**Kick-off: AC servo motor for feed axes**

We build compact machine tools and sell them through dealers. The next range needs its own flange-mounted AC servo motor with an optical encoder, which a dealer's workshop can support. We plan 3,000 a year.

**Performance**
- 0.3 kW at 3000 rpm: 0.95 N m continuous, 2.9 N m peak.
- The chosen drive is 220 V class and gives 1.35 A continuous and 4.1 A peak.
- The encoder has 1500 lines, with differential channels A, B, Z, U, V and W. The drive supplies it with 5 V, 200 mA.
- No holding brake.

**Machine interface (fixed)**
- Round seat of 200 mm with a 130 mm pilot bore, which takes a 3.5 mm pilot. Four M10 socket screws on a 180 mm circle at 45 degrees to the vertical, put in from the motor side.
- Shaft end 19 j6 x 40 with a 6 mm key and an M6 end thread. The hub seats on a square shoulder 6 mm ahead of the mounting face.
- The shaft carries 250 N across the middle of its end, and 100 N along the axis.
- Existing cable sets plug in from above: power to MIL-DTL-5015, insert 16-9; feedback to the MIL-DTL-38999 series III pattern, insert 15-18.

**Room and mass**
- At most 180 mm behind the mounting face.
- Behind the flange the body passes through a 160 mm square channel centred on the shaft. Only the connectors and whatever carries them may leave it, up to 120 mm above the axis.
- At most 10 kg, so that one fitter can hold it in place.

**Environment and service**
- 0 to 40 °C, coolant mist and dust, IP54. There is no blown air.
- A dealer must be able to change the encoder without disturbing the rotor or its bearings.

**Our means**
We have general machining, sheet-metal, winding, painting, electronics and assembly shops. Regular suppliers cover castings, forgings, pressings, mouldings, profiles, springs, heat treatment, plating and standard components.

**Design reasoning**

**What the shaft and the drive ask**

At 3000 rpm, 0.95 N m is 0.95 × 314 = 298 W, so torque and power agree. The side load acts 26 mm ahead of the mounting face. I put the bearing centres 16.7 and 102 mm behind it, a span of 85.3 mm. The front bearing then carries 250 × 128 / 85.3 = 375 N and the rear one 125 N. Neither is much for a ball bearing, so the hub's shoulder decides the front size. A 20 mm journal with a 0.5 mm chamfer leaves no shoulder round a 19 mm shaft end. A 25 mm journal leaves 2.5 mm, so the front bearing is a 6205. A 6203 does at the rear.

The shaft is C45. At the 18.5 mm undercut behind the hub, bending is 250 N × 20 mm over 622 mm³, or 8 MPa. At the inner end of the keyway it stays near 10 MPa, even if I count only a 15.5 mm round core. Tripled for the notches, that is still well under C45's fatigue limit of over 200 MPa.

**Torque without a fan**

I choose a permanent-magnet motor with 12 slots, 8 poles and one coil on each tooth, because the short coil ends save length. The stack is 40 mm long with a 54 mm bore. Ferrite magnets are the cheap-looking choice, but they have about a third of the remanence of neodymium. In the same space they would need three times the ampere-turns, and so nine times the copper loss, about 180 W. So the rotor has sixteen NdFeB N35SH magnets, 3 mm thick at the crown, on a 46 mm core. A 0.25 mm glass band holds them and leaves 0.75 mm of running clearance.

Twelve slots and eight poles cog every 15 degrees. Two rows of magnets staggered by 7.5 degrees set one row against the other.

With 70 turns a coil I estimate 0.82 N m/A when warm. At 1.35 A that gives 1.1 N m, less about 0.15 for seal, bearings and iron: 0.96 N m. Copper loss is 3 × 1.35² × 3.7 Ω = 20 W, and I expect about as much again in the iron.

That heat must leave through the frame. A plain tube of 102 mm offers π × 0.102 × 0.092 = 0.03 m². A large square body would offer more, but the M10 screws stand 63.6 mm out from the axis both ways. With 16 mm heads, a square that clears them can be only about 116 mm wide. I use a cross instead: a round core with four finned wings, 66 mm wide, and open corners for the screws. The sixteen side fins alone add 16 × 2 × 21 × 92 mm², or 0.06 m². The section is constant, so it is extruded in 6063, sawn, and bored for the stator and both end pieces.

The stator is shrunk in with 0.1 mm of interference. If both warm by 60 K, aluminium outgrows steel by 92 × 11×10⁻⁶ × 60 = 0.06 mm, so 0.04 mm is left, which the tolerances, still to be set, must not use up. A set screw in a notch also keys it.

**Keeping the bearings in line**

The flange is sand-cast grey iron. Its plain 200 × 14 mm disc already weighs 0.44 dm³ × 7.2 = 3.2 kg. Aluminium would save about 2 kg of that, but its 52 mm bearing seat would open by about 0.03 mm when warm. The mass limit allows iron, so I take it. The casting carries stock on the pilot, spigot and seats, which are then turned.

The front bearing locates the rotor both ways. Its outer ring stands 0.2 mm proud, and a keeper plate clamps it against the flange. A collar and a circlip hold its inner ring. The rear bearing slides in its bracket under a wave washer, because frame and shaft grow differently. The bracket is gravity die-cast A356.

Four M4 x 110 screws tie bracket, frame and flange together. The rear bearing's 125 N acts 86 mm from the flange joint. Sideways, where the screws stand only 55 mm apart, it adds at most 125 × 86 / 55 / 2 = 98 N to each of two screws. That is little beside an M4's preload of about 4 kN.

**An encoder that a dealer can change**

A coupling between motor and encoder would add about 20 mm. That turns 163 mm behind the face into 183 mm, over the limit. A bare disc on the motor's shaft is short, but it must be centred within 0.005 mm, which no dealer can do at the bench. So the encoder is a closed unit with its own two 6800 bearings, tested before it is fitted. Its hollow shaft has a 1:10 taper that one M4 screw draws into the motor's shaft. An M5 screw in the same bore pushes it out again. A 0.3 mm spring plate stops the housing from turning and gives way to run-out and heat growth. Its slots allow 10 degrees of phasing each way.

The housing is turned 6061. It holds a collimated emitter in front of the glass disc, and behind it a board with the detector. Line drivers aren't in the model yet.

**Connectors, wires and coolant**

The feedback receptacle sits on a block of the encoder cover, and the power receptacle on a hollow pedestal on the frame. Both castings are thin-walled with many cored details, so they are pressure die-cast in A380. The pedestal holds the coiled slack of the motor leads, so the receptacle can be soldered outside and then lowered. The earth lead has the most slack. The feedback harness has slack too, so it can be plugged in just before the cover closes.

A lip seal runs on the 25 mm journal at 3.9 m/s. O-rings close both ends of the frame. Flat nitrile gaskets, 1 mm thick in 0.8 mm recesses, close the cover, pedestal and receptacles. Beside each gasket bare metal meets bare metal, which limits the squeeze and earths the piece.

**Making and assembling it**

Each motor takes 80 stator and 80 rotor sheets, 480,000 a year, so both are stamped. The shaft and balance rings are turned. The end insulators are moulded, and the gaskets die-cut.

The stator is bonded, wound and varnished, then dropped into the hot frame. The rotor gets its magnets, band and balance, then its bearings. It goes into the flange and the keeper is screwed down from inside. Frame, bracket and tie screws follow, then the power connector. The encoder is drawn into its taper with the rotor held on phase U by DC. Its housing is turned until channel U switches, and locked. Then the cover closes, and the shaft's key goes in last.

To change the encoder, the dealer removes the cover, the plug, two mount screws and the centre screw. He needs a DC supply to phase the new one.

**Check against the brief**

- 0.95 N m continuous: 0.96 N m calculated at 1.35 A, so there is almost no margin. To be tested, with the winding temperature at 40 °C. If it falls short, the stack must grow.
- 2.9 N m peak: about 3.3 N m less 0.15 at 4.1 A. To be tested, as is the estimated 186 V between lines at 3000 rpm.
- Encoder: 1500 lines, met. The detector gives all six channels, but line drivers must be added to the board to make them differential. The supply is estimated at 160 of 200 mA; to be tested.
- No brake: met.
- Flange, shaft end and cable interfaces: pilot 130 × 3.5, four 11 mm holes on 180; end 19 × 40, 6 mm key, M6, shoulder at 6; inserts 16-9 and 15-18; met.
- 250 N across and 100 N along the shaft: met. With the wave washer's 100 N added, the 6205 sees 375 N radial and 200 N axial, equivalent to 0.56 × 375 + 2 × 200 = 610 N. Its dynamic rating of about 14 kN is 23 times that.
- Length behind the face: 163.1 of 180 mm, over the screw heads, met.
- Channel: 147 of 160 mm at the widest, over the fillet round the flange's pad, met. Connector top: 107.5 of 120 mm, met.
- Mass: 8.6 of 10 kg estimated, met.
- 0 to 40 °C: not shown; winding, magnet and encoder temperatures must be worked out.
- IP54: to be tested.
- Encoder change: met, with rephasing.
- 3,000 a year: the processes suit it; not costed.

Two more weak spots stay open. There is no thermal switch, so overload protection rests on the drive: the buyer must confirm that its trip suits this winding, or a switch must be added. The four power leads are soldered by hand, and need an inspection step.

design.py (build123d, millimetres) builds the pieces and their assembly, and ends with product, the parts list, where each made piece names the folder of its shop programs. Its other words: bodies: what moves as one, the first standing still; joins: how the copies of a body hold; joints: a tree, each at 0 in the pose drawn; flexible: thin and springy; cables: drawn only; order: each copy with the way it comes from, and how far; show: about six seconds of the product at work; stands: false if it is held, hung or bolted down; mounted: what a wall, door or bench holds; in_place: wound, tied or threaded where it sits; yearly: how many are made in a year; spec: the ratings, loads, sizes and flows of such a product; drives: what moves each axis; tools: tool points with their payload. Part 1 of 2:

FILE: design.py
"""Flange-mounted AC servo motor: 0.3 kW, 3000 rpm, 220 V class, with a 1500-line optical encoder.

Pieces are built with the shaft along Z, the output toward +Z and the receptacles toward +Y.
Stations (names that end in _Z) are measured from the mounting face.
"""
import functools
import math

from build123d import *


# ---- General
PITCH = {2: 0.4, 3: 0.5, 4: 0.7, 5: 0.8, 6: 1.0}  # ISO metric coarse
CLEAR = {2: 2.4, 3: 3.4, 4: 4.5}  # ISO 273 medium
DRILL_POINT = 140
DRAFT = 1  # degrees, outside faces
CORE_DRAFT = 2  # degrees, inside faces
LEAD_IN = 0.5
FRAME_PLAY = 0.02  # H7/js6 at the frame's ends, which keeps both bearing seats in line with the stator
CORD, GROOVE_W, GROOVE_DEEP = 1.5, 2.1, 1.2  # O-rings, squeezed by 20%
FRONT_RING_BORE_D, REAR_RING_BORE_D = 87, 91  # O-rings
# Each flat gasket lies in a recess. Beside it bare metal lands on bare metal, which carries the screws' load and earths the piece.
GASKET_T, GASKET_GAP, GASKET_HOLE_D = 1, 0.8, 3.1  # free thickness, depth of the recess, screw holes
WASHER_T = 0.5

# ---- Flange: the driven machine's own pattern, not one of IEC 60072
FLANGE_D, FLANGE_T, FLANGE_CHAMFER = 200, 14, 1.5
FLANGE_BACK_D = 162  # outside this the back is turned, for the heads of four M10 socket screws
BOLT_PCD, BOLT_HOLE_D, BOLT_COUNT = 180, 11, 4
PAD_H, PAD_MARGIN, PAD_R, PAD_ROOT_R = 2, 2, 3, 1.5
PILOT_D, PILOT_H = 130, 3.5  # j6
RECESS_OUT_D, RECESS_IN_D, RECESS_Z = 114, 76, -1
FRONT_SPIGOT_D, FRONT_SPIGOT_L, FRONT_GROOVE_AT = 90, 8, 3
SEAL_D, SEAL_W, SEAL_Z = 35, 7, -4.5  # DIN 3760 lip seal 25 x 35 x 7
THROAT_D, THROAT_L, CLIP_ROOM_D = 28, 2, 45
FLANGE_STOCK, FLANGE_CORE_D = 2.5, 22

# ---- Frame
FRAME_L, CORE_D = 92, 102
SIDE_TIP, WING_TIP, WING_HALF = 67, 70, 33
FIN_COUNT, FIN_PITCH, FIN_TIP_T, FIN_ROOT_T, FIN_ROOT_R = 8, 9.1, 2.2, 3, 1.5
WING_FINS, WING_WALL, WING_CORNER_R = 4, 3, 3
PORT_W, PORT_H = 11, 13
TIE_X, TIE_Y, TIE_HOLE_D, TIE_L = 27.5, 62.5, 4.8, 110
PLATFORM_W, PLATFORM_Y = 38, 57
SEAT_W, SEAT_L, SEAT_R = 43, 39, 4  # the pedestal's seat
SEAT_RECESS_W, SEAT_Y = 35, 55.5  # the recess for its gasket, and that recess's floor
EXTRUDED_BORE_D = 88.5
REAR_SPIGOT_D, REAR_SPIGOT_L, REAR_GROOVE_AT = 94, 6, 1.5
LEAD_HOLE_D, LEAD_HOLE_Z = 10, -94
GROMMET_FIT, GROMMET_WALL, GROMMET_LIP_D, GROMMET_LIP_T, GROMMET_GRIP = 0.2, 0.8, 11.5, 0.8, 10
EARTH_X, EARTH_Z, EARTH_THREAD, EARTH_SCREW_L = 8, -84, 6, 6
LUG_T, LUG_REACH, LUG_H = 0.8, 7, 7  # the earth lead's ring terminal
STATOR_SCREW_Z, STATOR_SCREW_L = -76, 10  # inside the pedestal's gasket
FRAME_Z = -FLANGE_T - PAD_H
FRONT_SPIGOT_Z = FRAME_Z - FRONT_SPIGOT_L
BRACKET_Z = FRAME_Z - FRAME_L
TIES = [(sx * TIE_X, sy * TIE_Y) for sx, sy in ((1, 1), (-1, 1), (-1, -1), (1, -1))]

# ---- Rear bracket
PLATE_T, PLATE_D = 5, 105
EAR_W, EAR_TIP, EAR_R = 14, 71, 5
BOSS_D, BOSS_L, BOSS_EDGE_R = 102, 11, 1.5
DISH_D, DISH_WALL, HUB_D = 86, 5, 51
CUP_D, CUP_FLOOR_T, CUP_HOLE_D = 43, 3.5, 22
SCREW_BOSS_D = 9
BRACKET_STOCK = 1
BOSS_Z = BRACKET_Z - PLATE_T - BOSS_L

# ---- Encoder cover
COVER_L, COVER_SUNK, COVER_WALL = 39, 1, 3
COVER_RING_D, COVER_RING_L, COVER_RING_R = 94, 9, 3
COVER_FLATS, COVER_CORNER, COVER_EDGE_R, COVER_BLEND_R = 81, 18, 2, 2
COVER_MOUTH_D, COVER_MOUTH_L = 85, 5.5
COVER_PCD, HEAD_POCKET_W, HEAD_POCKET_DEEP = 76, 8.6, 2
COVER_SCREW_L, COVER_THREAD = 45, 9
COVER_RECESS_D, COVER_GASKET_D, COVER_GASKET_BORE_D = 91, 90, 68
BLOCK_L, BLOCK_Y, BLOCK_SET_BACK = 35.5, 64, 1.3
BLOCK_W = 34  # no wider, or its corners are too thick to die-cast
BLOCK_THREAD = 8.5
DIE_STOCK = 0.5
COVER_Z = BOSS_Z + COVER_SUNK
BRACKET_FLOOR_Z = COVER_Z + GASKET_GAP

# ---- Receptacles: plate, its thickness, height over it. Both shells have the same thread diameter and hole pattern.
POWER_SHELL = (32.5, 3.2, 19)  # MIL-DTL-5015 shell 16, thread 1-20 UNEF, insert 16-9
SIGNAL_SHELL = (31, 2.5, 18.3)  # MIL-DTL-38999 series III shell 15, insert 15-18
SHELL_THREAD_D, SHELL_HOLES, RECEPTACLE_WALL, NOSE_L = 25.4, 24.6, 2.2, 4
SHELL_REAR_D, RECEPTACLE_REAR_L, INSERT_H, PIN_H, CUP_L = 22, 7, 6, 17, 4
POWER_PIN_D, PHASE_PIN_D, SIGNAL_PIN_D = 2.4, 1.6, 1  # contact sizes 12, 16 and 20
POWER_PINS = [(3.2, -3.2), (3.2, 3.2), (-3.2, 3.2), (-3.2, -3.2)]  # U, V, W, earth; V and earth are of size 12
SIGNAL_RINGS = ((11, 6.6), (6, 3.3), (1, 0))  # contacts and radius
SHELL_WAY_D, SHELL_RECESS_D, SHELL_GASKET_D, SHELL_GASKET_BORE_D = 26.5, 30.4, 30, 26.5  # under each receptacle
POWER_Z = -86
SIGNAL_Z = COVER_Z - BLOCK_SET_BACK - BLOCK_L / 2
PEDESTAL_W, PEDESTAL_H, PEDESTAL_WALL, PEDESTAL_R, PEDESTAL_THREAD = 34.5, 29, 2.5, 4, 8
FOOT_W, FOOT_T, FOOT_R, ROOF_T, FOOT_GASKET_W, FOOT_GASKET_BORE_D = 38, 3, 5, 3.5, 34, 28
POST_R, PEDESTAL_SCREW_L, RECEPTACLE_SCREW_L = 3.7, 40, 10
PEDESTAL_Y = SEAT_Y + GASKET_GAP
POWER_Y = PEDESTAL_Y + PEDESTAL_H
LOOP_R, LOOP_Y, LOOP_PITCH, EARTH_LOOP_R = 10.5, 61.5, 2.2, 12.1  # the leads' slack lies coiled in the pedestal
FOLD_R, FOLD_PITCH = 3.5, 0.95  # the harness's slack lies folded behind the encoder

# ---- Bearings: bore, outside, width, outside of the inner ring
FRONT_BEARING = (25, 52, 15, 33.6)  # 6205
REAR_BEARING = (17, 40, 12, 24.4)  # 6203
ENCODER_BEARING = (10, 19, 5, 12.9)  # 6800
BEARING_FIT, SLIDING_FIT = 0.01, 0.02  # k5 on the shafts; the rear outer ring slides
ENCODER_SHAFT_FIT, ENCODER_SEAT_PLAY = 0.005, 0.02  # k5; the outer rings are bonded
KEEPER_NIP = 0.2  # the front bearing stands proud of its seat, so that the keeper clamps even one that is 0.12 narrow
FRONT_BEARING_Z = FRONT_SPIGOT_Z - KEEPER_NIP
REAR_BEARING_Z = -108
WAVE_OUT_D, WAVE_IN_D, WAVE_T, WAVE_H, WAVE_FREE_H = 39, 33, 0.4, 2, 3
KEEPER_D, KEEPER_BORE_D, KEEPER_T = 76, 46, 3
KEEPER_PCD, KEEPER_SCREWS, KEEPER_SCREW_L, KEEPER_THREAD = 64, 3, 10, 8  # blind, so that the flange stays tight
CLIP_T, CLIP_GROOVE_D, CLIP_GROOVE_W = 1.2, 23.9, 1.3  # DIN 471 for 25
POCKET_Z = REAR_BEARING_Z - WAVE_H

# ---- Stator: 12 slots, one needle-wound coil on each tooth, four coils a phase in series, star; 3.7 ohm a phase when hot, 7.5 mH.
# With the magnets at 90 C a phase links 0.096 Wb: 0.82 N m/A, or 1.1 N m at 1.35 A, of which seal, bearings and iron take 0.15.
# 4.1 A give 3.3 N m and need 186 V between lines at 3000 rpm; cold and idle it generates 161 V
TURNS, WIRE_D, ENAMEL_D = 70, 0.5, 0.55
STATOR_D, STATOR_FIT, STATOR_BORE_D = 92, 0.1, 54
SHEET_T, SHEETS = 0.5, 80
SLOTS, TOOTH_W, SLOT_TOP, SLOT_BOTTOM, SLOT_OPENING, SLOT_R, SLOT_TOP_R = 12, 7, 28.6, 40, 3, 1, 0.5
NOTCH_W, NOTCH_Y, NOTCH_R = 4.2, 44.5, 0.5  # over a tooth; the set screw's tip guides the stack into the frame and keys it
STACK_FRONT_Z = -42
STACK_L = SHEETS * SHEET_T
STACK_REAR_Z = STACK_FRONT_Z - STACK_L
# Creepage from wire to stack is 3.2 mm over the insulators and 3.6 mm round the liners' lips.
LINER_T, LINER_MOUTH, WEDGE_W, WEDGE_T, WEDGE_R = 0.25, 3.6, 7.2, 1, 1
INSULATOR_D, INSULATOR_T, INSULATOR_WALL, GUARD_W, GUARD_H = 88.5, 3, 2, 6.5, 8
COIL_IN, COIL_OUT, NEEDLE_LANE = 30.2, 38.2, 2.6  # the lane between two coils passes a 2 mm needle and parts the phases
# Each phase is one unbroken wire; from coil to coil it passes through notches and lies taut round the insulator's rim, at a height of its own.
RIM_D, RIM_H, WIRE_NOTCH_W, END_ANGLE, CROSSOVER_HS, FIRST_COIL = 86, 12, 2.4, 6, (5, 7.5, 10), 2
TERMINAL_TEETH = (FIRST_COIL, FIRST_COIL + 1, FIRST_COIL + 2, FIRST_COIL - 2)  # U, V, W, star point
TERMINAL_R, TERMINAL_POST_D, TERMINAL_D, TERMINAL_FIT, TERMINAL_L, TERMINAL_SUNK = 40.9, 3.6, 1.2, 0.04, 8, 4
LEAD_Z = STACK_REAR_Z - RIM_H - 2

# ---- Rotor: 8 poles in two rows of crowned NdFeB magnets, staggered against cogging
ROTOR_CORE_D, ROTOR_BORE_D, ROTOR_FIT = 46, 22, 0.02
CORE_KEYWAY_R, TAB_PLAY = 9.3, 0.1  # a tab in each sheet's bore keys the bonded pack to the shaft
STACKING_HOLE_D, STACKING_PCD, STACKING_HOLES = 4, 35, 4
POLES, STAGGER, MAGNET_SPAN, MAGNET_EDGE_T, AIR_GAP = 8, 7.5, 42, 1.2, 1
GLUE_LINE, BAND_T = 0.05, 0.25
RING_D, RING_T, RING_HOLE_D, RING_PCD, RING_HOLES = 46, 5, 4, 37, 8
RING_FIT = 0.05  # the brass rings stay tight when hot; they share the pack's ground seat, so the fit lies in their bore
RING_BORE_D = ROTOR_BORE_D + ROTOR_FIT - RING_FIT
MAGNET_R = STATOR_BORE_D / 2 - AIR_GAP

# ---- Shaft
SHAFT_D, SHAFT_END_Z, SHAFT_END_L, SHAFT_CHAMFER = 19, 46, 40, 1  # DIN 748 shaft end, 19 j6 x 40
UNDERCUT_D, UNDERCUT_W = 18.5, 2  # lets a hub seat on the square shoulder
KEY_W, KEY_L, KEYWAY_DEEP, KEY_FROM_END, KEY_ANGLE = 6, 32, 3.5, 3, 210  # DIN 6885 A 6 x 6 x 32
KEY_FIT = 0.02  # keyway P9
END_THREAD = 16  # M6, for drawing a hub on
COLLAR_D, NECK_D, STUB_D, STUB_END_Z = 31, 21, 15, -119
TAPER_D, TAPER_L, TAPER, TAPER_ROOM, TAPER_THREAD = 9.25, 10, 1 / 10, 1, 10  # the usual self-locking 1:10 socket for a servo encoder
SHOULDER_Z = SHAFT_END_Z - SHAFT_END_L

# ---- Encoder: built and tested as a unit. Its shaft is drawn into the motor's by one central screw, and a flat spring keeps its housing
# from turning. With the rotor held on phase U by DC, its shaft is set roughly by its slot and locked; the housing is then turned in the
# spring's slots until channel U switches. All three screws are reached from the rear at any rotor angle
MOUNT_T, MOUNT_RING_D, MOUNT_RING_W, MOUNT_LUG_W, MOUNT_WING_W, MOUNT_R = 0.3, 36, 2.5, 5, 7, 1
MOUNT_PCD, MOUNT_TRIM, MOUNT_SCREW_L, MOUNT_THREAD = 60, 10, 8, 8.5  # the slots give 10 degrees each way
HUB_PCD, HUB_SCREW_L, HUB_THREAD = 23, 4, 4.5
ENCODER_D, ENCODER_T, ENCODER_HUB_D, ENCODER_LIP_D, ENCODER_LIP_T, DISC_ROOM_D = 52, 5, 27, 17, 1, 41
PRELOAD_D, PRELOAD_BORE_D, PRELOAD_H, PRELOAD_FREE_H = 18.6, 15.8, 6, 9  # a wave spring parts the outer rings, which are bonded under its 20 N
E_CLIP_GROOVE_D, E_CLIP_GROOVE_W, E_CLIP_T, E_CLIP_D = 8, 1.05, 1, 16  # DIN 6799 8
TABLE_D, TABLE_RISE, TABLE_T, TABLE_NECK_D, DISC_PILOT_L, SETTING_SLOT = 18, 2.5, 1.7, 12, 3.5, 1
CENTRE_SCREW_L, CENTRE_BORE_D, CENTRE_HEAD_D, CENTRE_HEAD_L, PUSH_OFF_THREAD = 40, 5.2, 7.5, 4.5, 8  # the M4 passes an M5 thread for jacking the taper out
DISC_D, DISC_BORE_D, DISC_T, TRACK_R = 37, 12, 1, 16.5
DISC_PLAY = 0.2  # the disc is centred on its tracks within 0.005, turning in its own bearings, before its glue is cured
DETECTOR_W, DETECTOR_H, READ_GAP = 5, 0.9, 1
EMITTER_D, EMITTER_L, EMITTER_RIM_D, EMITTER_RIM_T, EMITTER_LEAD_L, EMITTER_PITCH, EMITTER_HOLE_D = 4.7, 6, 5.4, 0.3, 3, 2.5, 4.8
BOARD_T, BOARD_BORE_D, BOARD_PCD, BOARD_SCREWS, BOARD_SCREW_L, BOARD_THREAD = 1.6, 13, 46, 4, 6, 5
BOARD_HOLE_D = 2.7  # on M2: the board and its detector shift 0.35 each way, and are set on the live signals
SOCKET_WAYS, SOCKET_PITCH, SOCKET_Y, SOCKET_L, SOCKET_H, PLUG_L = 14, 1.25, -19, 4.05, 4.25, 3  # JST GH
SOCKET_W = (SOCKET_WAYS + 1) * SOCKET_PITCH
EMITTER_PAD_X, EMITTER_PAD_Y = 9, 15.5
ENCODER_Z = BRACKET_FLOOR_Z - MOUNT_T
BEARING_STACK = 2 * ENCODER_BEARING[2] + PRELOAD_H
ENCODER_FACE_Z = ENCODER_Z - ENCODER_LIP_T - BEARING_STACK
DISC_Z = ENCODER_FACE_Z - TABLE_RISE
BOARD_Z = DISC_Z - DISC_T - READ_GAP - DETECTOR_H

# ---- Rating plate, on the far side
RATING_L, RATING_W, RATING_T, RATING_R, RATING_Y = 60, 20, 0.5, 2, 55

UP = (Align.CENTER, Align.CENTER, Align.MIN)
DOWN = (Align.CENTER, Align.CENTER, Align.MAX)


def polar(radius, degrees):
    return radius * math.cos(math.radians(degrees)), radius * math.sin(math.radians(degrees))


def circle_of(pcd, count, start=0):
    return [polar(pcd / 2, start + 360 * k / count) for k in range(count)]


def square_of(spacing):
    return [(sx * spacing / 2, sy * spacing / 2) for sx, sy in ((1, 1), (-1, 1), (-1, -1), (1, -1))]


def slope(degrees):
    return math.tan(math.radians(degrees))


BOLTS = circle_of(BOLT_PCD, BOLT_COUNT, 45)
KEEPER_HOLES = circle_of(KEEPER_PCD, KEEPER_SCREWS, 90)
COVER_HOLES = circle_of(COVER_PCD, 4, 45)
MOUNT_HOLES = circle_of(MOUNT_PCD, 2)
HUB_HOLES = circle_of(HUB_PCD, 2, 90)
BOARD_HOLES = circle_of(BOARD_PCD, BOARD_SCREWS, 45)
SIGNAL_PINS = [p for count, radius in SIGNAL_RINGS for p in circle_of(2 * radius, count, 90)]


def half_section(points):
    """A half section for revolving about Z, from (radius, z) or (radius, z, corner radius)."""
    with BuildSketch(Plane.XZ) as section:
        Polygon(*[p[:2] for p in points], align=None)
        for r, z, radius in (p for p in points if len(p) == 3):
            fillet(section.vertices().sort_by_distance((r, z, 0))[0], radius)
    return section.sketch


def drill_depth(size, thread):
    """Full-diameter depth of the tapping hole under a thread of that depth."""
    return thread + 2 * PITCH[size]


def blind_thread(size, thread):
    """A tapped blind hole from z = 0 downward, with its tapping hole and the drill's point."""
    core, deep = (size - PITCH[size]) / 2, drill_depth(size, thread)
    with BuildPart() as hole:
        revolve(half_section([(0, 0), (size / 2, 0), (size / 2, -thread), (core, -thread), (core, -deep),
                              (0, -deep - core / slope(DRILL_POINT / 2))]), Axis.Z)
    return hole.part


def upright(y):
    """The plane at height y whose normal is +Y; its own y runs along -Z."""
    return Plane((0, y, 0), x_dir=(1, 0, 0), z_dir=(0, 1, 0))


def rearward(z):
    """The plane at z whose normal is -Z; its own y runs along +Y."""
    return Plane((0, 0, z), x_dir=(-1, 0, 0), z_dir=(0, 0, -1))


# ================================================================ Housing

def pad_outline():
    """The cross behind the flange on which the frame stands."""
    with BuildSketch() as pad:
        Rectangle(2 * (SIDE_TIP + PAD_MARGIN), 2 * (WING_HALF + PAD_MARGIN))
        Rectangle(2 * (WING_HALF + PAD_MARGIN), 2 * (WING_TIP + PAD_MARGIN))
        Circle(CORE_D / 2 + PAD_MARGIN)
        fillet(pad.vertices().filter_by(lambda v: math.hypot(v.X, v.Y) > CORE_D / 2), PAD_R)
    return pad.sketch


def flange_casting():
    """The flange as it leaves the sand, with stock on its faces, pilot and spigot; its bore is left solid."""
    rim, stock, lean = FLANGE_D / 2, FLANGE_STOCK, slope(1.5 * DRAFT)
    pilot, spigot, front, rear = PILOT_D / 2 + stock, FRONT_SPIGOT_D / 2 + stock, PILOT_H + stock, FRONT_SPIGOT_Z - stock
    wall = (front - RECESS_Z) * slope(5 * CORE_DRAFT)
    with BuildPart() as casting:
        revolve(half_section([
            (0, front), (RECESS_IN_D / 2 - wall, front), (RECESS_IN_D / 2, RECESS_Z, 3), (RECESS_OUT_D / 2, RECESS_Z, 3),
            (RECESS_OUT_D / 2 + wall, front), (pilot, front), (pilot + wall, stock, 2.5), (rim - (stock + FLANGE_CHAMFER) * lean, stock),
            (rim, -FLANGE_CHAMFER), (rim - (FLANGE_T + stock - FLANGE_CHAMFER) * lean, -FLANGE_T - stock, 2),
            (FLANGE_BACK_D / 2 + stock, -FLANGE_T - stock), (FLANGE_BACK_D / 2, -FLANGE_T), (CORE_D / 2 + 1, -FLANGE_T),
            (CORE_D / 2 + 1, FRAME_Z - stock), (spigot + wall, FRAME_Z - stock, 3), (spigot, rear), (0, rear)]), Axis.Z)
        with BuildSketch(Plane.XY.offset(-FLANGE_T)):
            add(pad_outline())
        extrude(amount=-(PAD_H + stock), taper=CORE_DRAFT)
        fillet(casting.faces().filter_by(Plane.XY).sort_by_distance((0, FLANGE_BACK_D / 2 - 2, -FLANGE_T))[0].inner_wires()[0].edges(), PAD_ROOT_R)
    return casting.part


def flange_front():
    """Turned outline of the mounting face and pilot, from the seal's bore outward."""
    pilot, rim = PILOT_D / 2, FLANGE_D / 2
    return [(pilot - LEAD_IN, PILOT_H), (pilot, PILOT_H - LEAD_IN), (pilot, 0), (rim - FLANGE_CHAMFER, 0), (rim + 1, -FLANGE_CHAMFER - 1)]


def flange_back():
    """Turned outline of the seat for the mounting screws, from the rim inward."""
    rim = FLANGE_D / 2
    return [(rim + 1, -FLANGE_T + FLANGE_CHAMFER + 1), (rim - FLANGE_CHAMFER, -FLANGE_T), (FLANGE_BACK_D / 2, -FLANGE_T)]


def flange_spigot():
    spigot = (FRONT_SPIGOT_D - FRAME_PLAY) / 2
    return [(spigot - LEAD_IN, FRONT_SPIGOT_Z), (spigot, FRONT_SPIGOT_Z + LEAD_IN), (spigot, FRAME_Z)]


def flange_bearing_bore():
    seat, shoulder = FRONT_BEARING[1] / 2, FRONT_BEARING_Z + FRONT_BEARING[2]
    return [(seat + LEAD_IN, FRONT_SPIGOT_Z), (seat, FRONT_SPIGOT_Z + LEAD_IN), (seat, shoulder), (CLIP_ROOM_D / 2, shoulder),
            (CLIP_ROOM_D / 2, SEAL_Z - THROAT_L), (THROAT_D / 2, SEAL_Z - THROAT_L)]


def flange_seal_bore():
    return [(SEAL_D / 2 + LEAD_IN, PILOT_H), (SEAL_D / 2, PILOT_H - 2 * LEAD_IN), (SEAL_D / 2, SEAL_Z), (THROAT_D / 2, SEAL_Z)]


def make_flange():
    groove, groove_z = FRONT_SPIGOT_D / 2 - GROOVE_DEEP, FRAME_Z - FRONT_GROOVE_AT
    with BuildPart() as flange:
        add(flange_casting())
        revolve(half_section([*flange_front(), *flange_back(), (FLANGE_BACK_D / 2, FRAME_Z), *flange_spigot()[::-1], *flange_bearing_bore(),
                              *flange_seal_bore()[::-1]]), Axis.Z, mode=Mode.INTERSECT)
        revolve(half_section([(groove, groove_z), (groove + 2, groove_z), (groove + 2, groove_z - GROOVE_W), (groove, groove_z - GROOVE_W)]),
                Axis.Z, mode=Mode.SUBTRACT)
        with Locations(*BOLTS):
            Hole(BOLT_HOLE_D / 2)
        with Locations(rearward(FRONT_SPIGOT_Z)), Locations(*KEEPER_HOLES):
            add(blind_thread(4, KEEPER_THREAD), mode=Mode.SUBTRACT)
        with Locations(*TIES):
            Hole(4 / 2)
    return flange.part


def fin_outline(root, tip):
    """One tapered fin along +X with a round tip."""
    with BuildSketch() as fin:
        end = tip - FIN_TIP_T / 2
        Polygon((root, -FIN_ROOT_T / 2), (end, -FIN_TIP_T / 2), (end, FIN_TIP_T / 2), (root, FIN_ROOT_T / 2), align=None)
        with Locations((end, 0)):
            Circle(FIN_TIP_T / 2)
    return fin.sketch


@functools.cache
def frame_section():
    """The extruded section: a round core with four finned wings."""
    root = FRONT_SPIGOT_D / 2 - 10
    with BuildSketch() as wall:  # outer wall of a wing, with the port for a tie screw
        inner = WING_HALF - WING_WALL
        Polygon((inner, root), (WING_HALF, root), (WING_HALF, WING_TIP), (WING_HALF - PORT_W, WING_TIP),
                (WING_HALF - PORT_W, WING_TIP - PORT_H), (inner, WING_TIP - PORT_H), align=None)
        fillet(wall.vertices().filter_by(lambda v: v.Y > root + 1), WING_CORNER_R)
        with Locations((TIE_X, TIE_Y)):
            Circle(TIE_HOLE_D / 2, mode=Mode.SUBTRACT)
    with BuildSketch() as section:
        add(wall.sketch)
        with GridLocations(0, FIN_PITCH, 1, FIN_COUNT):
            add(fin_outline(root, SIDE_TIP))
        with GridLocations(FIN_PITCH, 0, WING_FINS, 1):
            add(fin_outline(root, WING_TIP), rotation=90)
        mirror(about=Plane.YZ)
        mirror(about=Plane.XZ)
        Circle(CORE_D / 2)
        with Locations((0, PLATFORM_Y / 2)):
            RectangleRounded(PLATFORM_W, PLATFORM_Y, 1)
        fillet(section.vertices().filter_by(lambda v: abs(math.hypot(v.X, v.Y) - CORE_D / 2) < 0.01), FIN_ROOT_R)
        Circle(EXTRUDED_BORE_D / 2, mode=Mode.SUBTRACT)
    return section.sketch


def frame_bore():
    """Bored outline from the rear end to the front; the frame's origin lies in its front end."""
    rear, seat, front = REAR_SPIGOT_D / 2, STATOR_D / 2, FRONT_SPIGOT_D / 2
    step, shoulder = -FRAME_L + REAR_SPIGOT_L + 1, STACK_FRONT_Z - FRAME_Z
    return [(rear + LEAD_IN, -FRAME_L), (rear, -FRAME_L + 2 * LEAD_IN), (rear, step), (seat, step + 2), (seat, shoulder), (front, shoulder),
            (front, -2 * LEAD_IN), (front + LEAD_IN, 0)]


def make_frame():
    seat = Plane(upright(SEAT_Y).location * Pos(0, FRAME_Z - POWER_Z))
    with BuildPart() as frame:
        extrude(frame_section(), FRAME_L, dir=(0, 0, -1))
        revolve(half_section([(0, -FRAME_L), *frame_bore(), (0, 0)]), Axis.Z, mode=Mode.SUBTRACT)
        with BuildSketch(seat.offset(GASKET_GAP)):
            RectangleRounded(SEAT_W, SEAT_L, SEAT_R)
        extrude(amount=WING_TIP - SEAT_Y, mode=Mode.SUBTRACT)
        with BuildSketch(seat):
            RectangleRounded(SEAT_RECESS_W, SEAT_RECESS_W, SEAT_R)
        extrude(amount=GASKET_GAP, mode=Mode.SUBTRACT)
        with Locations(seat):
            with Locations(*square_of(SHELL_HOLES)):
                add(blind_thread(3, PEDESTAL_THREAD), mode=Mode.SUBTRACT)
            with Locations((EARTH_X, POWER_Z - EARTH_Z)):
                add(blind_thread(4, EARTH_THREAD), mode=Mode.SUBTRACT)
            with Locations((0, POWER_Z - LEAD_HOLE_Z)):
                Cylinder(LEAD_HOLE_D / 2, SEAT_Y / 2, align=DOWN, mode=Mode.SUBTRACT)
            with Locations((0, POWER_Z - STATOR_SCREW_Z)):
                Cylinder(4 / 2, SEAT_Y / 2, align=DOWN, mode=Mode.SUBTRACT)
    return frame.part


def bracket_z(station):
    """The bracket's origin lies in its joint with the frame."""
    return station - BRACKET_Z


def bracket_casting():
    """The rear bracket as it leaves the die, with stock on its turned faces."""
    stock, lean, inward = BRACKET_STOCK, slope(CORE_DRAFT), slope(1.5 * CORE_DRAFT)
    boss, end, floor = BOSS_D / 2, bracket_z(BOSS_Z), bracket_z(BRACKET_FLOOR_Z)
    spigot, spigot_top, dish = REAR_SPIGOT_D / 2 + stock, REAR_SPIGOT_L + stock, floor + DISH_WALL
    hub_top, pocket = bracket_z(REAR_BEARING_Z) + REAR_BEARING[2] + stock, bracket_z(POCKET_Z) + stock
    cup, seat, lip = bracket_z(POCKET_Z) - CUP_FLOOR_T, REAR_BEARING[1] / 2 - stock, COVER_RING_D / 2 - stock
    with BuildPart() as casting:
        with BuildSketch(Plane.XY.offset(stock)) as plate:
            Circle(PLATE_D / 2)
            with GridLocations(2 * WING_HALF + 1 - EAR_W, 0, 2, 1):
                RectangleRounded(EAR_W, 2 * EAR_TIP, EAR_R)
            fillet(plate.vertices().filter_by(lambda v: abs(math.hypot(v.X, v.Y) - PLATE_D / 2) < 0.01 and abs(v.Y) > 1), 3)
        extrude(amount=-(PLATE_T + stock), taper=CORE_DRAFT)
        revolve(half_section([(0, hub_top), (HUB_D / 2 + 5, hub_top), (HUB_D / 2 + 5, spigot_top), (spigot, spigot_top),
                              (spigot + REAR_SPIGOT_L * lean, stock), (boss, 0), (boss, -PLATE_T), (boss - BOSS_L * lean, end, BOSS_EDGE_R),
                              (lip, end), (lip - stock, floor - stock), (0, floor - stock)]), Axis.Z)
        # room for the coil ends
        revolve(half_section([(HUB_D / 2, hub_top), (HUB_D / 2 + (hub_top - dish) * inward, dish, 3),
                              (DISH_D / 2 - (spigot_top - dish) * inward, dish, 3), (DISH_D / 2, spigot_top), (DISH_D / 2, hub_top)]),
                Axis.Z, mode=Mode.SUBTRACT)
        with BuildSketch(Plane.XY.offset(dish - 1)):  # bosses for the cover's screws, tied to the wall
            with PolarLocations(COVER_PCD / 2 + 3, len(COVER_HOLES), 45):
                SlotCenterToCenter(6, SCREW_BOSS_D + 1)
        extrude(amount=drill_depth(4, COVER_THREAD) + 3.8 - DISH_WALL, taper=2 * CORE_DRAFT)
        with BuildSketch(Plane.XY.offset(dish - 1)):  # bosses for the encoder's screws, tied to the hub
            with PolarLocations(MOUNT_PCD / 2 - 3, len(MOUNT_HOLES)):
                SlotCenterToCenter(6, SCREW_BOSS_D)
        extrude(amount=drill_depth(3, MOUNT_THREAD) + 3.5 - DISH_WALL, taper=2 * CORE_DRAFT)
        # bearing pocket, shaft hole and the cup over which the encoder's spring flexes
        revolve(half_section([(0, hub_top), (seat, hub_top), (seat - (hub_top - pocket) * lean, pocket, 1), (CUP_HOLE_D / 2 - stock + 0.2, pocket),
                              (CUP_HOLE_D / 2 - stock, cup), (CUP_D / 2 - (cup - floor + stock) * inward, cup, 3),
                              (CUP_D / 2, floor - stock), (0, floor - stock)]), Axis.Z, mode=Mode.SUBTRACT)
    return casting.part


def bracket_spigot():
    spigot = (REAR_SPIGOT_D - FRAME_PLAY) / 2
    return [(spigot - LEAD_IN, REAR_SPIGOT_L), (spigot, REAR_SPIGOT_L - LEAD_IN), (spigot, 0)]


def bracket_bearing_bore():
    seat, top = (REAR_BEARING[1] + SLIDING_FIT) / 2, bracket_z(REAR_BEARING_Z) + REAR_BEARING[2]
    return [(seat + LEAD_IN, top), (seat, top - LEAD_IN), (seat, bracket_z(POCKET_Z)), (CUP_HOLE_D / 2, bracket_z(POCKET_Z)),
            (CUP_HOLE_D / 2, bracket_z(POCKET_Z) - CUP_FLOOR_T - 1)]


def bracket_recess():
    """Turned pilot and land for the cover, and the floor on which its gasket and the encoder's spring lie."""
    lip, land, floor = COVER_RING_D / 2 + 0.3, bracket_z(COVER_Z), bracket_z(BRACKET_FLOOR_Z)
    return [(lip, bracket_z(BOSS_Z) - 1), (lip, land), (COVER_RECESS_D / 2, land), (COVER_RECESS_D / 2, floor), (CUP_D / 2 - 2, floor)]


def make_rear_bracket():
    out, top, groove = EAR_TIP + 15, bracket_bearing_bore()[0][1], REAR_SPIGOT_D / 2 - GROOVE_DEEP
    with BuildPart() as bracket:
        add(bracket_casting())
        revolve(half_section([*bracket_bearing_bore()[::-1], (HUB_D / 2 + 5, top), (HUB_D / 2 + 5, REAR_SPIGOT_L), *bracket_spigot(), (out, 0),
                              (out, bracket_recess()[0][1]), *bracket_recess()]), Axis.Z, mode=Mode.INTERSECT)
        revolve(half_section([(groove, REAR_GROOVE_AT), (groove + 2, REAR_GROOVE_AT), (groove + 2, REAR_GROOVE_AT + GROOVE_W),
                              (groove, REAR_GROOVE_AT + GROOVE_W)]), Axis.Z, mode=Mode.SUBTRACT)
        with Locations(*TIES):
            Hole(CLEAR[4] / 2)
        with Locations(rearward(bracket_z(BRACKET_FLOOR_Z))):
            with Locations(*COVER_HOLES):
                add(blind_thread(4, COVER_THREAD), mode=Mode.SUBTRACT)
            with Locations(*MOUNT_HOLES):
                add(blind_thread(3, MOUNT_THREAD), mode=Mode.SUBTRACT)
    return bracket.part


def octagon(flats, corner, radius):
    with BuildSketch() as outline:
        Rectangle(flats, flats)
        chamfer(outline.vertices(), corner)
        fillet(outline.vertices(), radius)
    return outline.sketch


def lead_way(width, holes):
    """The room inside the pedestal: a square less the posts for its four screws."""
    with BuildSketch() as way:
        Rectangle(width, width)
        for x, y in square_of(holes):
            with Locations((x + math.copysign(POST_R, x), y + math.copysign(POST_R, y))):
                RectangleRounded(4 * POST_R, 4 * POST_R, POST_R, mode=Mode.SUBTRACT)
        fillet(way.vertices().filter_by(lambda v: abs(max(abs(v.X), abs(v.Y)) - width / 2) < 0.01), 1)
    return way.sketch


def cover_outside():
    """The cover's outer body; its origin lies in its sealing face."""
    ring, lean = COVER_RING_D / 2, slope(DRAFT)
    shoulder = ring - COVER_RING_L * lean
    with BuildPart() as shell:
        with BuildSketch(Plane.XY.offset(-BLOCK_SET_BACK)):
            add(octagon(COVER_FLATS, COVER_CORNER, 4))
        extrude(amount=BLOCK_SET_BACK - COVER_L, taper=DRAFT)
        fillet(shell.faces().sort_by(Axis.Z)[0].edges(), COVER_EDGE_R)
    with BuildPart() as blend:  # from the ring's shoulder up the flats; it runs out toward the corners
        add(shell.part)
        with Locations((0, 0, -COVER_RING_L)):
            Cylinder(2 * ring, COVER_RING_L, align=UP)
        fillet(blend.faces().filter_by(Plane.XY).sort_by(Axis.Z)[1].inner_wires()[0].edges(), COVER_BLEND_R)
        revolve(half_section([(0, -COVER_RING_L / 2), (shoulder - COVER_RING_R, -COVER_RING_L / 2),
                              (shoulder - COVER_RING_R - 1, -COVER_RING_L - 2 * COVER_BLEND_R), (0, -COVER_RING_L - 2 * COVER_BLEND_R)]),
                Axis.Z, mode=Mode.INTERSECT)
    with BuildPart() as block:
        with BuildSketch(Plane.XZ.offset(-BLOCK_Y - DIE_STOCK)) as side:
            half, end = BLOCK_W / 2, -BLOCK_SET_BACK - BLOCK_L
            Polygon((half, -BLOCK_SET_BACK), (-half, -BLOCK_SET_BACK), (-half + BLOCK_L * lean, end), (half - BLOCK_L * lean, end), align=None)
            fillet(side.vertices().group_by(Axis.Y)[0], COVER_EDGE_R + 1)
        extrude(amount=BLOCK_Y / 2, dir=(0, -1, 0))
    with BuildPart() as foot:  # the blend from the block's sides into the top flat
        with Locations((0, COVER_FLATS / 2, -BLOCK_SET_BACK)):
            Box(COVER_FLATS, COVER_FLATS / 4, 3 * COVER_L, rotation=(-DRAFT, 0, 0), align=(Align.CENTER, Align.MAX, Align.CENTER))
        add(block.part)
        fillet(max(foot.faces(), key=lambda face: len(face.inner_wires())).inner_wires()[0].edges(), COVER_BLEND_R)
        with Locations((0, COVER_FLATS / 2, end)):
            Box(BLOCK_W + 2 * COVER_BLEND_R + 1, 3 * COVER_BLEND_R, BLOCK_L - COVER_RING_L / 2, align=UP, mode=Mode.INTERSECT)
    with BuildPart() as outside:
        revolve(half_section([(0, DIE_STOCK), (ring - 0.05, DIE_STOCK), (ring, 0), (shoulder, -COVER_RING_L, COVER_RING_R), (0, -COVER_RING_L)]), Axis.Z)
        for body in (shell, blend, block, foot):
            add(body.part)
        with BuildSketch(Plane.XY.offset(HEAD_POCKET_DEEP - COVER_L)):  # the screws' heads lie in pockets that are open to the side
            with PolarLocations((COVER_PCD + HEAD_POCKET_W) / 2, len(COVER_HOLES), 45):
                SlotCenterToCenter(HEAD_POCKET_W, HEAD_POCKET_W)
        extrude(amount=-2 * HEAD_POCKET_DEEP, taper=-3 * CORE_DRAFT, mode=Mode.SUBTRACT)
    return outside.part


def cover_room():
    """What the die's core leaves hollow, round the four screw bosses."""
    deep = COVER_L - COVER_WALL
    with BuildPart() as room:
        with BuildSketch(Plane.XY.offset(DIE_STOCK)):
            add(octagon(COVER_FLATS - 2 * COVER_WALL + 0.5, COVER_CORNER - 1.5, 3))
            with PolarLocations(COVER_PCD / 2 + SCREW_BOSS_D / 2, len(COVER_HOLES), 45):
                SlotCenterToCenter(SCREW_BOSS_D, SCREW_BOSS_D, mode=Mode.SUBTRACT)
        extrude(amount=-(deep + DIE_STOCK), taper=1.5 * DRAFT)
        fillet(room.faces().sort_by(Axis.Z)[0].edges(), 1)
        with BuildSketch(Plane.XY.offset(DIE_STOCK)):
            Circle(COVER_MOUTH_D / 2)
            with PolarLocations(COVER_PCD / 2 + SCREW_BOSS_D / 2, len(COVER_HOLES), 45):
                SlotCenterToCenter(SCREW_BOSS_D, SCREW_BOSS_D + 1, mode=Mode.SUBTRACT)
        extrude(amount=-(COVER_MOUTH_L + DIE_STOCK), taper=2 * CORE_DRAFT)
    return room.part


def cover_lead_way():
    """What the die's slide leaves hollow in the connector block."""
    with BuildPart() as way:
        with BuildSketch(upright(BLOCK_Y + DIE_STOCK)):
            with Locations((0, COVER_Z - SIGNAL_Z)):
                Circle(SHELL_WAY_D / 2)
        extrude(amount=-(BLOCK_Y - COVER_FLATS / 2 + 2 * COVER_WALL), taper=1.5 * DRAFT)
    return way.part


def cover_pins():
    """The cored holes for the cover's screws: a pin from each half of the die."""
    waist, middle, seat = CLEAR[4] / 2, -COVER_L / 2, HEAD_POCKET_DEEP - COVER_L
    with BuildPart() as pin:
        revolve(half_section([(0, DIE_STOCK), (waist + (DIE_STOCK - middle) * slope(1.5 * DRAFT), DIE_STOCK), (waist, middle),
                              (waist + (middle - seat) * slope(1.5 * DRAFT), seat), (0, seat)]), Axis.Z)
    with BuildPart() as pins:
        with Locations(*COVER_HOLES):
            add(pin.part)
    return pins.part


def cover_casting():
    with BuildPart() as casting:
        add(cover_outside())
        for hollow in (cover_room(), cover_lead_way(), cover_pins()):
            add(hollow, mode=Mode.SUBTRACT)
    return casting.part


def make_encoder_cover():
    with BuildPart() as cover:
        add(cover_casting())
        split(bisect_by=Plane.XY, keep=Keep.BOTTOM)
        split(bisect_by=upright(BLOCK_Y), keep=Keep.BOTTOM)
        with Locations(upright(BLOCK_Y)), Locations((0, COVER_Z - SIGNAL_Z)):
            Cylinder(SHELL_RECESS_D / 2, GASKET_GAP, align=DOWN, mode=Mode.SUBTRACT)
            with Locations(*square_of(SHELL_HOLES)):
                add(blind_thread(3, BLOCK_THREAD), mode=Mode.SUBTRACT)
    return cover.part


def pedestal_casting():
    with BuildPart() as casting:
        with BuildSketch(Plane.XY.offset(-DIE_STOCK)):
            RectangleRounded(PEDESTAL_W, PEDESTAL_W, PEDESTAL_R)
        extrude(amount=PEDESTAL_H + 2 * DIE_STOCK, taper=DRAFT)
        with BuildSketch(Plane.XY.offset(-DIE_STOCK)):
            RectangleRounded(FOOT_W, FOOT_W, FOOT_R)
        extrude(amount=FOOT_T + DIE_STOCK, taper=CORE_DRAFT)
        fillet(casting.faces().filter_by(Plane.XY).sort_by(Axis.Z)[1].inner_wires()[0].edges(), 1)
        with BuildSketch(Plane.XY.offset(-DIE_STOCK)):
            add(lead_way(PEDESTAL_W - 2 * PEDESTAL_WALL, SHELL_HOLES))
        extrude(amount=PEDESTAL_H - ROOF_T + DIE_STOCK, taper=1.5 * DRAFT, mode=Mode.SUBTRACT)
        with BuildSketch(Plane.XY.offset(PEDESTAL_H + DIE_STOCK)):
            Circle(SHELL_WAY_D / 2)
        extrude(amount=-(ROOF_T + DIE_STOCK), taper=2 * CORE_DRAFT, mode=Mode.SUBTRACT)
    return casting.part


def make_pedestal():
    with BuildPart() as pedestal:
        add(pedestal_casting())
        split(bisect_by=Plane.XY, keep=Keep.TOP)
        split(bisect_by=Plane.XY.offset(PEDESTAL_H), keep=Keep.BOTTOM)
        with Locations((0, 0, PEDESTAL_H)):
            Cylinder(SHELL_RECESS_D / 2, GASKET_GAP, align=DOWN, mode=Mode.SUBTRACT)
        with Locations(*square_of(SHELL_HOLES)):
            Hole(CLEAR[3] / 2)
    return pedestal.part


def make_bearing_keeper():
    with BuildPart() as keeper:
        with BuildSketch():
            Circle(KEEPER_D / 2)
            Circle(KEEPER_BORE_D / 2, mode=Mode.SUBTRACT)
        extrude(amount=KEEPER_T)
        with Locations(*KEEPER_HOLES):
            Hole(CLEAR[4] / 2)
    return keeper.part


def make_rating_plate():
    with BuildPart() as plate:
        with BuildSketch():
            RectangleRounded(RATING_L, RATING_W, RATING_R)
        extrude(amount=RATING_T)
    return plate.part


def make_receptacle_gasket():
    return plain_ring(SHELL_GASKET_D, SHELL_GASKET_BORE_D, GASKET_T)


def make_pedestal_gasket():
    with BuildPart() as gasket:
        with BuildSketch():
            RectangleRounded(FOOT_GASKET_W, FOOT_GASKET_W, PEDESTAL_R)
            Circle(FOOT_GASKET_BORE_D / 2, mode=Mode.SUBTRACT)
            with Locations(*square_of(SHELL_HOLES)):
                Circle(GASKET_HOLE_D / 2, mode=Mode.SUBTRACT)
        extrude(amount=GASKET_T)
    return gasket.part


def make_cover_gasket():
    with BuildPart() as gasket:
        with BuildSketch():
            Circle(COVER_GASKET_D / 2)
            Circle(COVER_GASKET_BORE_D / 2, mode=Mode.SUBTRACT)
            with Locations(*COVER_HOLES):
                Circle(CLEAR[4] / 2, mode=Mode.SUBTRACT)
        extrude(amount=GASKET_T)
    return gasket.part


# ================================================================ Stator

def slot_half_width(radius):
    """Half the width of a slot at that distance along its middle; its walls are parallel to the teeth."""
    half_pitch = 180 / SLOTS
    return radius * slope(half_pitch) - TOOTH_W / 2 / math.cos(math.radians(half_pitch))


def slot_corners():
    """One slot along +X, from inside the bore round to the other side: (x, y, corner radius)."""
    side = [(STATOR_BORE_D / 2 - 1.5, SLOT_OPENING / 2, 0.5), (SLOT_TOP, SLOT_OPENING / 2, 0.3),
            (SLOT_TOP, slot_half_width(SLOT_TOP), SLOT_TOP_R), (SLOT_BOTTOM, slot_half_width(SLOT_BOTTOM), SLOT_R)]
    return [(x, -y, r) for x, y, r in side] + side[::-1]


def toothed_ring(outside_d, bore_d):
    """A ring with the stator's twelve slots; a tooth lies on +X."""
    with BuildSketch() as slot:
        Polygon(*[c[:2] for c in slot_corners()], align=None)
        for x, y, radius in slot_corners():
            fillet(slot.vertices().sort_by_distance((x, y, 0))[0], radius)
    with BuildSketch() as ring:
        Circle(outside_d / 2)
        Circle(bore_d / 2, mode=Mode.SUBTRACT)
        with PolarLocations(0, SLOTS, 180 / SLOTS):
            add(slot.sketch, mode=Mode.SUBTRACT)
    return ring.sketch


def make_stator_lamination():
    with BuildPart() as lamination:
        with BuildSketch():
            add(toothed_ring(STATOR_D + STATOR_FIT, STATOR_BORE_D))
            with Locations((0, NOTCH_Y)):
                RectangleRounded(NOTCH_W, NOTCH_W, NOTCH_R, align=(Align.CENTER, Align.MIN), mode=Mode.SUBTRACT)
        extrude(amount=SHEET_T)
    return lamination.part


def phase_of(tooth):
    return (tooth - FIRST_COIL) % 3


def seen_from_rear(tooth):
    """The angle of a tooth on the rear insulator, which is turned over."""
    return 180 - 360 * tooth / SLOTS


def make_end_insulator():
    """Caps the teeth at one end of the stack. Its guards keep the coils in place; at the rear its rim carries the crossovers and the terminals."""
    rim, lean = RIM_D / 2, (RIM_H - INSULATOR_T) * slope(DRAFT)
    terminals = [polar(TERMINAL_R, seen_from_rear(tooth)) for tooth in TERMINAL_TEETH]
    with BuildPart() as insulator:
        extrude(toothed_ring(INSULATOR_D, STATOR_BORE_D + 0.6), INSULATOR_T)
        revolve(half_section([(rim, INSULATOR_T), (rim - lean, RIM_H), (rim - INSULATOR_WALL + lean, RIM_H), (rim - INSULATOR_WALL, INSULATOR_T)]), Axis.Z)
        with BuildSketch(Plane.XY.offset(INSULATOR_T)):
            with PolarLocations(STATOR_BORE_D / 2 + 0.4 + INSULATOR_WALL / 2, SLOTS):
                Rectangle(INSULATOR_WALL, GUARD_W)
        extrude(amount=GUARD_H - INSULATOR_T, taper=DRAFT)
        with BuildSketch(Plane.XY.offset(INSULATOR_T)):
            with Locations(*terminals):
                Circle(TERMINAL_POST_D / 2)
        extrude(amount=RIM_H - INSULATOR_T, taper=DRAFT)
        for phase, height in enumerate(CROSSOVER_HS):
            with BuildSketch(Plane.XY.offset(height - ENAMEL_D / 2)):
                for side in (1, -1):
                    with PolarLocations(rim - INSULATOR_WALL / 2, SLOTS // 3, seen_from_rear(FIRST_COIL + phase) + side * END_ANGLE):
                        Rectangle(2 * INSULATOR_WALL, WIRE_NOTCH_W)
            extrude(amount=RIM_H - height + 1, taper=-DRAFT, mode=Mode.SUBTRACT)
        with Locations(Plane.XY.offset(RIM_H)), Locations(*terminals):
            Hole(TERMINAL_D / 2, TERMINAL_SUNK)
    return insulator.part


def make_slot_liner():
    """Lines one slot along +X, folds in under both tooth tips, and reaches through both end insulators."""
    inset = LINER_T / math.cos(math.radians(180 / SLOTS))
    outer = [(x, slot_half_width(x), r) for x, r in ((SLOT_BOTTOM, SLOT_R), (SLOT_TOP, SLOT_TOP_R))]
    inner = [(x, slot_half_width(x) - inset, r - LINER_T) for x, r in ((SLOT_TOP + LINER_T, SLOT_TOP_R), (SLOT_BOTTOM - LINER_T, SLOT_R))]
    side = [*outer, (SLOT_TOP, LINER_MOUTH / 2), (SLOT_TOP + LINER_T, LINER_MOUTH / 2), *inner]
    with BuildPart() as liner:
        with BuildSketch() as section:
            Polygon(*[p[:2] for p in side], *[(p[0], -p[1]) for p in side[::-1]], align=None)
            for x, y, radius in (*outer, *inner):
                fillet([section.vertices().sort_by_distance((x, hand * y, 0))[0] for hand in (1, -1)], radius)
        extrude(amount=STACK_L / 2 + INSULATOR_T, both=True)
    return liner.part


def make_slot_wedge():
    """Closes the liner over its lips, and keeps the wire out of the air gap."""
    with BuildPart() as wedge:
        with BuildSketch():
            RectangleRounded(STACK_L + 2 * INSULATOR_T, WEDGE_W, WEDGE_R)
        extrude(amount=WEDGE_T)
    return wedge.part


def coil_build(radius):
    """How thick the winding lies on the tooth at that radius."""
    return radius * slope(180 / SLOTS) - NEEDLE_LANE / 2 / math.cos(math.pi / SLOTS) - TOOTH_W / 2 - LINER_T


def make_coil():
    """The winding round the tooth on +X."""
    width, length = TOOTH_W + 2 * LINER_T, STACK_L + 2 * INSULATOR_T
    with BuildPart() as coil:
        for radius in (COIL_IN, COIL_OUT):
            with BuildSketch(Plane.YZ.offset(radius)):
                RectangleRounded(width + 2 * coil_build(radius), length + 2 * coil_build(radius), coil_build(radius))
        loft()
        with BuildSketch(Plane.YZ.offset(COIL_IN)):
            Rectangle(width, length)
        extrude(amount=COIL_OUT - COIL_IN, mode=Mode.SUBTRACT)
    return coil.part


# ================================================================ Rotor

def shaft_front():
    """Outline from the output end to the collar; the slope behind the shoulder leads the seal's lip on."""
    end, seat = SHAFT_D / 2, (FRONT_BEARING[0] + BEARING_FIT) / 2
    return [(end - SHAFT_CHAMFER, SHAFT_END_Z), (end, SHAFT_END_Z - SHAFT_CHAMFER), (end, SHOULDER_Z), (seat - LEAD_IN, SHOULDER_Z),
            (seat, SHOULDER_Z - 3 * LEAD_IN), (seat, FRONT_BEARING_Z), (COLLAR_D / 2 - LEAD_IN, FRONT_BEARING_Z), (COLLAR_D / 2, FRONT_BEARING_Z - LEAD_IN)]


def shaft_rear():
    """Outline from the encoder's end to the collar."""
    stub, seat, core = STUB_D / 2, (REAR_BEARING[0] + BEARING_FIT) / 2, (ROTOR_BORE_D + ROTOR_FIT) / 2
    shoulder, core_end = REAR_BEARING_Z + REAR_BEARING[2], STACK_REAR_Z - RING_T - 1
    return [(stub - LEAD_IN, STUB_END_Z), (stub, STUB_END_Z + LEAD_IN), (stub, REAR_BEARING_Z - 1), (seat - LEAD_IN, REAR_BEARING_Z - 1),
            (seat, REAR_BEARING_Z - 1 + LEAD_IN), (seat, shoulder), (NECK_D / 2, shoulder), (NECK_D / 2, core_end - 1.5), (core, core_end),
            (core, STACK_FRONT_Z + RING_T), (COLLAR_D / 2, STACK_FRONT_Z + RING_T)]

def taper_at(depth):
    """Radius and station of the encoder's taper at that depth in the motor's shaft."""
    return (TAPER_D - depth * TAPER) / 2, STUB_END_Z + depth


def shaft_socket():
    """Outline of the taper socket, from its mouth inward."""
    return [(TAPER_D / 2 + LEAD_IN, STUB_END_Z), taper_at(LEAD_IN), taper_at(TAPER_L + TAPER_ROOM)]


def make_shaft():
    groove, floor = FRONT_BEARING_Z + FRONT_BEARING[2], shaft_socket()[-1][1]
    with BuildPart() as shaft:
        revolve(half_section([(0, SHAFT_END_Z), *shaft_front(), *shaft_rear()[::-1], *shaft_socket(), (0, floor)]), Axis.Z)
        for root, z, width in ((CLIP_GROOVE_D / 2, groove, CLIP_GROOVE_W), (UNDERCUT_D / 2, SHOULDER_Z, UNDERCUT_W)):
            revolve(half_section([(root, z), (COLLAR_D / 2, z), (COLLAR_D / 2, z + width), (root, z + width)]), Axis.Z, mode=Mode.SUBTRACT)
        with BuildSketch(Plane.YZ.offset(SHAFT_D / 2 - KEYWAY_DEEP)):
            with Locations((0, SHAFT_END_Z - KEY_FROM_END - KEY_L / 2)):
                SlotOverall(KEY_L, KEY_W, rotation=90)
        extrude(amount=KEY_W, mode=Mode.SUBTRACT)
        with BuildSketch(Plane.YZ.offset(CORE_KEYWAY_R)):  # for the rotor pack's tab; open to the rear
            run_out = REAR_BEARING_Z + REAR_BEARING[2]
            with Locations((0, (STACK_FRONT_Z + run_out) / 2)):
                SlotCenterToCenter(STACK_FRONT_Z - run_out, KEY_W, rotation=90)
        extrude(amount=KEY_W, mode=Mode.SUBTRACT)
        with Locations((0, 0, SHAFT_END_Z)):
            add(blind_thread(6, END_THREAD), mode=Mode.SUBTRACT)
        with Locations(rearward(floor)):
            add(blind_thread(4, TAPER_THREAD), mode=Mode.SUBTRACT)
    return shaft.part


def make_rotor_lamination():
    with BuildPart() as lamination:
        with BuildSketch():
            Circle(ROTOR_CORE_D / 2)
            Circle(ROTOR_BORE_D / 2, mode=Mode.SUBTRACT)
            with Locations((CORE_KEYWAY_R + TAB_PLAY, 0)):
                RectangleRounded(KEY_W, KEY_W - TAB_PLAY, NOTCH_R, align=(Align.MIN, Align.CENTER))
            with PolarLocations(STACKING_PCD / 2, STACKING_HOLES, 45):
                Circle(STACKING_HOLE_D / 2, mode=Mode.SUBTRACT)
        extrude(amount=SHEET_T)
    return lamination.part


def make_magnet():
    inner, half = ROTOR_CORE_D / 2 + GLUE_LINE, MAGNET_SPAN / 2
    edge = inner + MAGNET_EDGE_T
    with BuildPart() as magnet:
        with BuildSketch():
            with BuildLine():
                ThreePointArc(polar(inner, half), (inner, 0), polar(inner, -half))
                Line(polar(inner, -half), polar(edge, -half))
                ThreePointArc(polar(edge, -half), (MAGNET_R, 0), polar(edge, half))
                Line(polar(edge, half), polar(inner, half))
            make_face()
        extrude(amount=STACK_L / 2, dir=(0, 0, 1))
    return magnet.part


def plain_ring(outside_d, bore_d, length):
    with BuildPart() as ring:
        Cylinder(outside_d / 2, length, align=UP)
        Hole(bore_d / 2)
    return ring.part


def make_magnet_band():
    return plain_ring(2 * (MAGNET_R + BAND_T), 2 * MAGNET_R, STACK_L)


def make_balance_ring():
    with BuildPart() as ring:
        Cylinder(RING_D / 2, RING_T, align=UP)
        Hole(RING_BORE_D / 2)
        chamfer(ring.edges().filter_by(GeomType.CIRCLE), LEAD_IN)
        with PolarLocations(RING_PCD / 2, RING_HOLES):  # for the balancing weights
            Hole(RING_HOLE_D / 2)
    return ring.part


# ================================================================ Encoder

def mount_outline():
    """A slender ring with two lugs for the encoder's hub and, square to them, two slotted wings for the bracket."""
    outer, inner = (MOUNT_RING_D + MOUNT_RING_W) / 2, (MOUNT_RING_D - MOUNT_RING_W) / 2
    with BuildLine() as trim:
        CenterArc((0, 0), MOUNT_PCD / 2, -MOUNT_TRIM, 2 * MOUNT_TRIM)
    with BuildSketch() as plate:
        Circle(outer)
        Rectangle(MOUNT_PCD, MOUNT_LUG_W)
        with PolarLocations(0, len(MOUNT_HOLES)):
            SlotArc(trim.edge(), MOUNT_WING_W)
        Circle(inner, mode=Mode.SUBTRACT)
        with PolarLocations(HUB_PCD / 2, len(HUB_HOLES), 90):
            Circle(MOUNT_LUG_W / 2)
            Rectangle((MOUNT_RING_D - HUB_PCD) / 2, MOUNT_LUG_W, align=(Align.MIN, Align.CENTER))
        fillet(plate.vertices().filter_by(lambda v: abs(min(abs(v.X), abs(v.Y)) - MOUNT_LUG_W / 2) < 0.01 and math.hypot(v.X, v.Y) > inner - 1), MOUNT_R)
        with PolarLocations(0, len(MOUNT_HOLES)):
            SlotArc(trim.edge(), CLEAR[3], mode=Mode.SUBTRACT)
        with Locations(*HUB_HOLES):
            Circle(CLEAR[2] / 2, mode=Mode.SUBTRACT)
    return plate.sketch


def make_encoder_mount():
    """The spring plate: stiff against turning (about 1000 N m/rad), but it follows the shaft's run-out and growth."""
    with BuildPart() as mount:
        extrude(mount_outline(), MOUNT_T, dir=(0, 0, 1))
    return mount.part


def housing_front():
    """Outline from the hub's end, in which the housing's origin lies, to the rim."""
    hub, back = ENCODER_HUB_D / 2, ENCODER_FACE_Z + ENCODER_T - ENCODER_Z
    return [(hub - 0.3, 0), (hub, -0.3), (hub, back), (ENCODER_D / 2, back)]


def housing_bore():
    """Outline from the board's seat through the disc's room and the bearing seat."""
    room, seat, top, floor = DISC_ROOM_D / 2, (ENCODER_BEARING[1] + ENCODER_SEAT_PLAY) / 2, BOARD_Z - ENCODER_Z, ENCODER_FACE_Z - ENCODER_Z
    return [(room + 0.3, top), (room, top + 0.3), (room, floor), (seat + 0.3, floor), (seat, floor + 0.3), (seat, -ENCODER_LIP_T),
            (ENCODER_LIP_D / 2, -ENCODER_LIP_T), (ENCODER_LIP_D / 2, 0)]


def make_encoder_housing():
    """A cup that the board closes against dust."""
    top = BOARD_Z - ENCODER_Z
    with BuildPart() as housing:
        revolve(half_section([*housing_front(), (ENCODER_D / 2, top), *housing_bore()]), Axis.Z)
        with Locations((0, TRACK_R)):
            Hole(EMITTER_HOLE_D / 2)
        with Locations(*HUB_HOLES):
            add(blind_thread(2, HUB_THREAD), mode=Mode.SUBTRACT)
        with Locations(rearward(top)), Locations(*BOARD_HOLES):
            add(blind_thread(2, BOARD_THREAD), mode=Mode.SUBTRACT)
    return housing.part


def encoder_shaft_front():
    """Outline from the taper's end; the origin lies in the shoulder on the rear bearing."""
    seat, table = (ENCODER_BEARING[0] + ENCODER_SHAFT_FIT) / 2, TABLE_T - TABLE_RISE
    (tip, end), *taper = [(r, z - ENCODER_FACE_Z) for r, z in (taper_at(TAPER_L), taper_at(TAPER_L - 0.3), taper_at(-TAPER_ROOM))]
    return [(tip - 0.3, end), *taper, (seat, taper[-1][1] - LEAD_IN), (seat, 0), (TABLE_NECK_D / 2, 0), (TABLE_NECK_D / 2, table), (TABLE_D / 2, table)]


def encoder_shaft_rear():
    pilot, end = (DISC_BORE_D - DISC_PLAY) / 2, -TABLE_RISE - DISC_PILOT_L
    return [(pilot - 0.3, end), (pilot, end + 0.3), (pilot, -TABLE_RISE), (TABLE_D / 2, -TABLE_RISE)]


def make_encoder_shaft():
    front, rear = encoder_shaft_front(), encoder_shaft_rear()
    tip, end = front[0][1], rear[0][1]
    thread, seat = tip - PUSH_OFF_THREAD, end + CENTRE_HEAD_L
    bore = [(CENTRE_HEAD_D / 2, end), (CENTRE_HEAD_D / 2, seat), (CENTRE_BORE_D / 2, seat), (CENTRE_BORE_D / 2, thread), (5 / 2, thread), (5 / 2, tip)]
    with BuildPart() as shaft:
        revolve(half_section([*front, *rear[::-1], *bore]), Axis.Z)
        revolve(half_section([(E_CLIP_GROOVE_D / 2, BEARING_STACK), (TABLE_D / 2, BEARING_STACK), (TABLE_D / 2, BEARING_STACK + E_CLIP_GROOVE_W),
                              (E_CLIP_GROOVE_D / 2, BEARING_STACK + E_CLIP_GROOVE_W)]), Axis.Z, mode=Mode.SUBTRACT)
        with Locations((0, 0, end)):
            Box(TABLE_D, SETTING_SLOT, SETTING_SLOT, align=UP, mode=Mode.SUBTRACT)
    return shaft.part
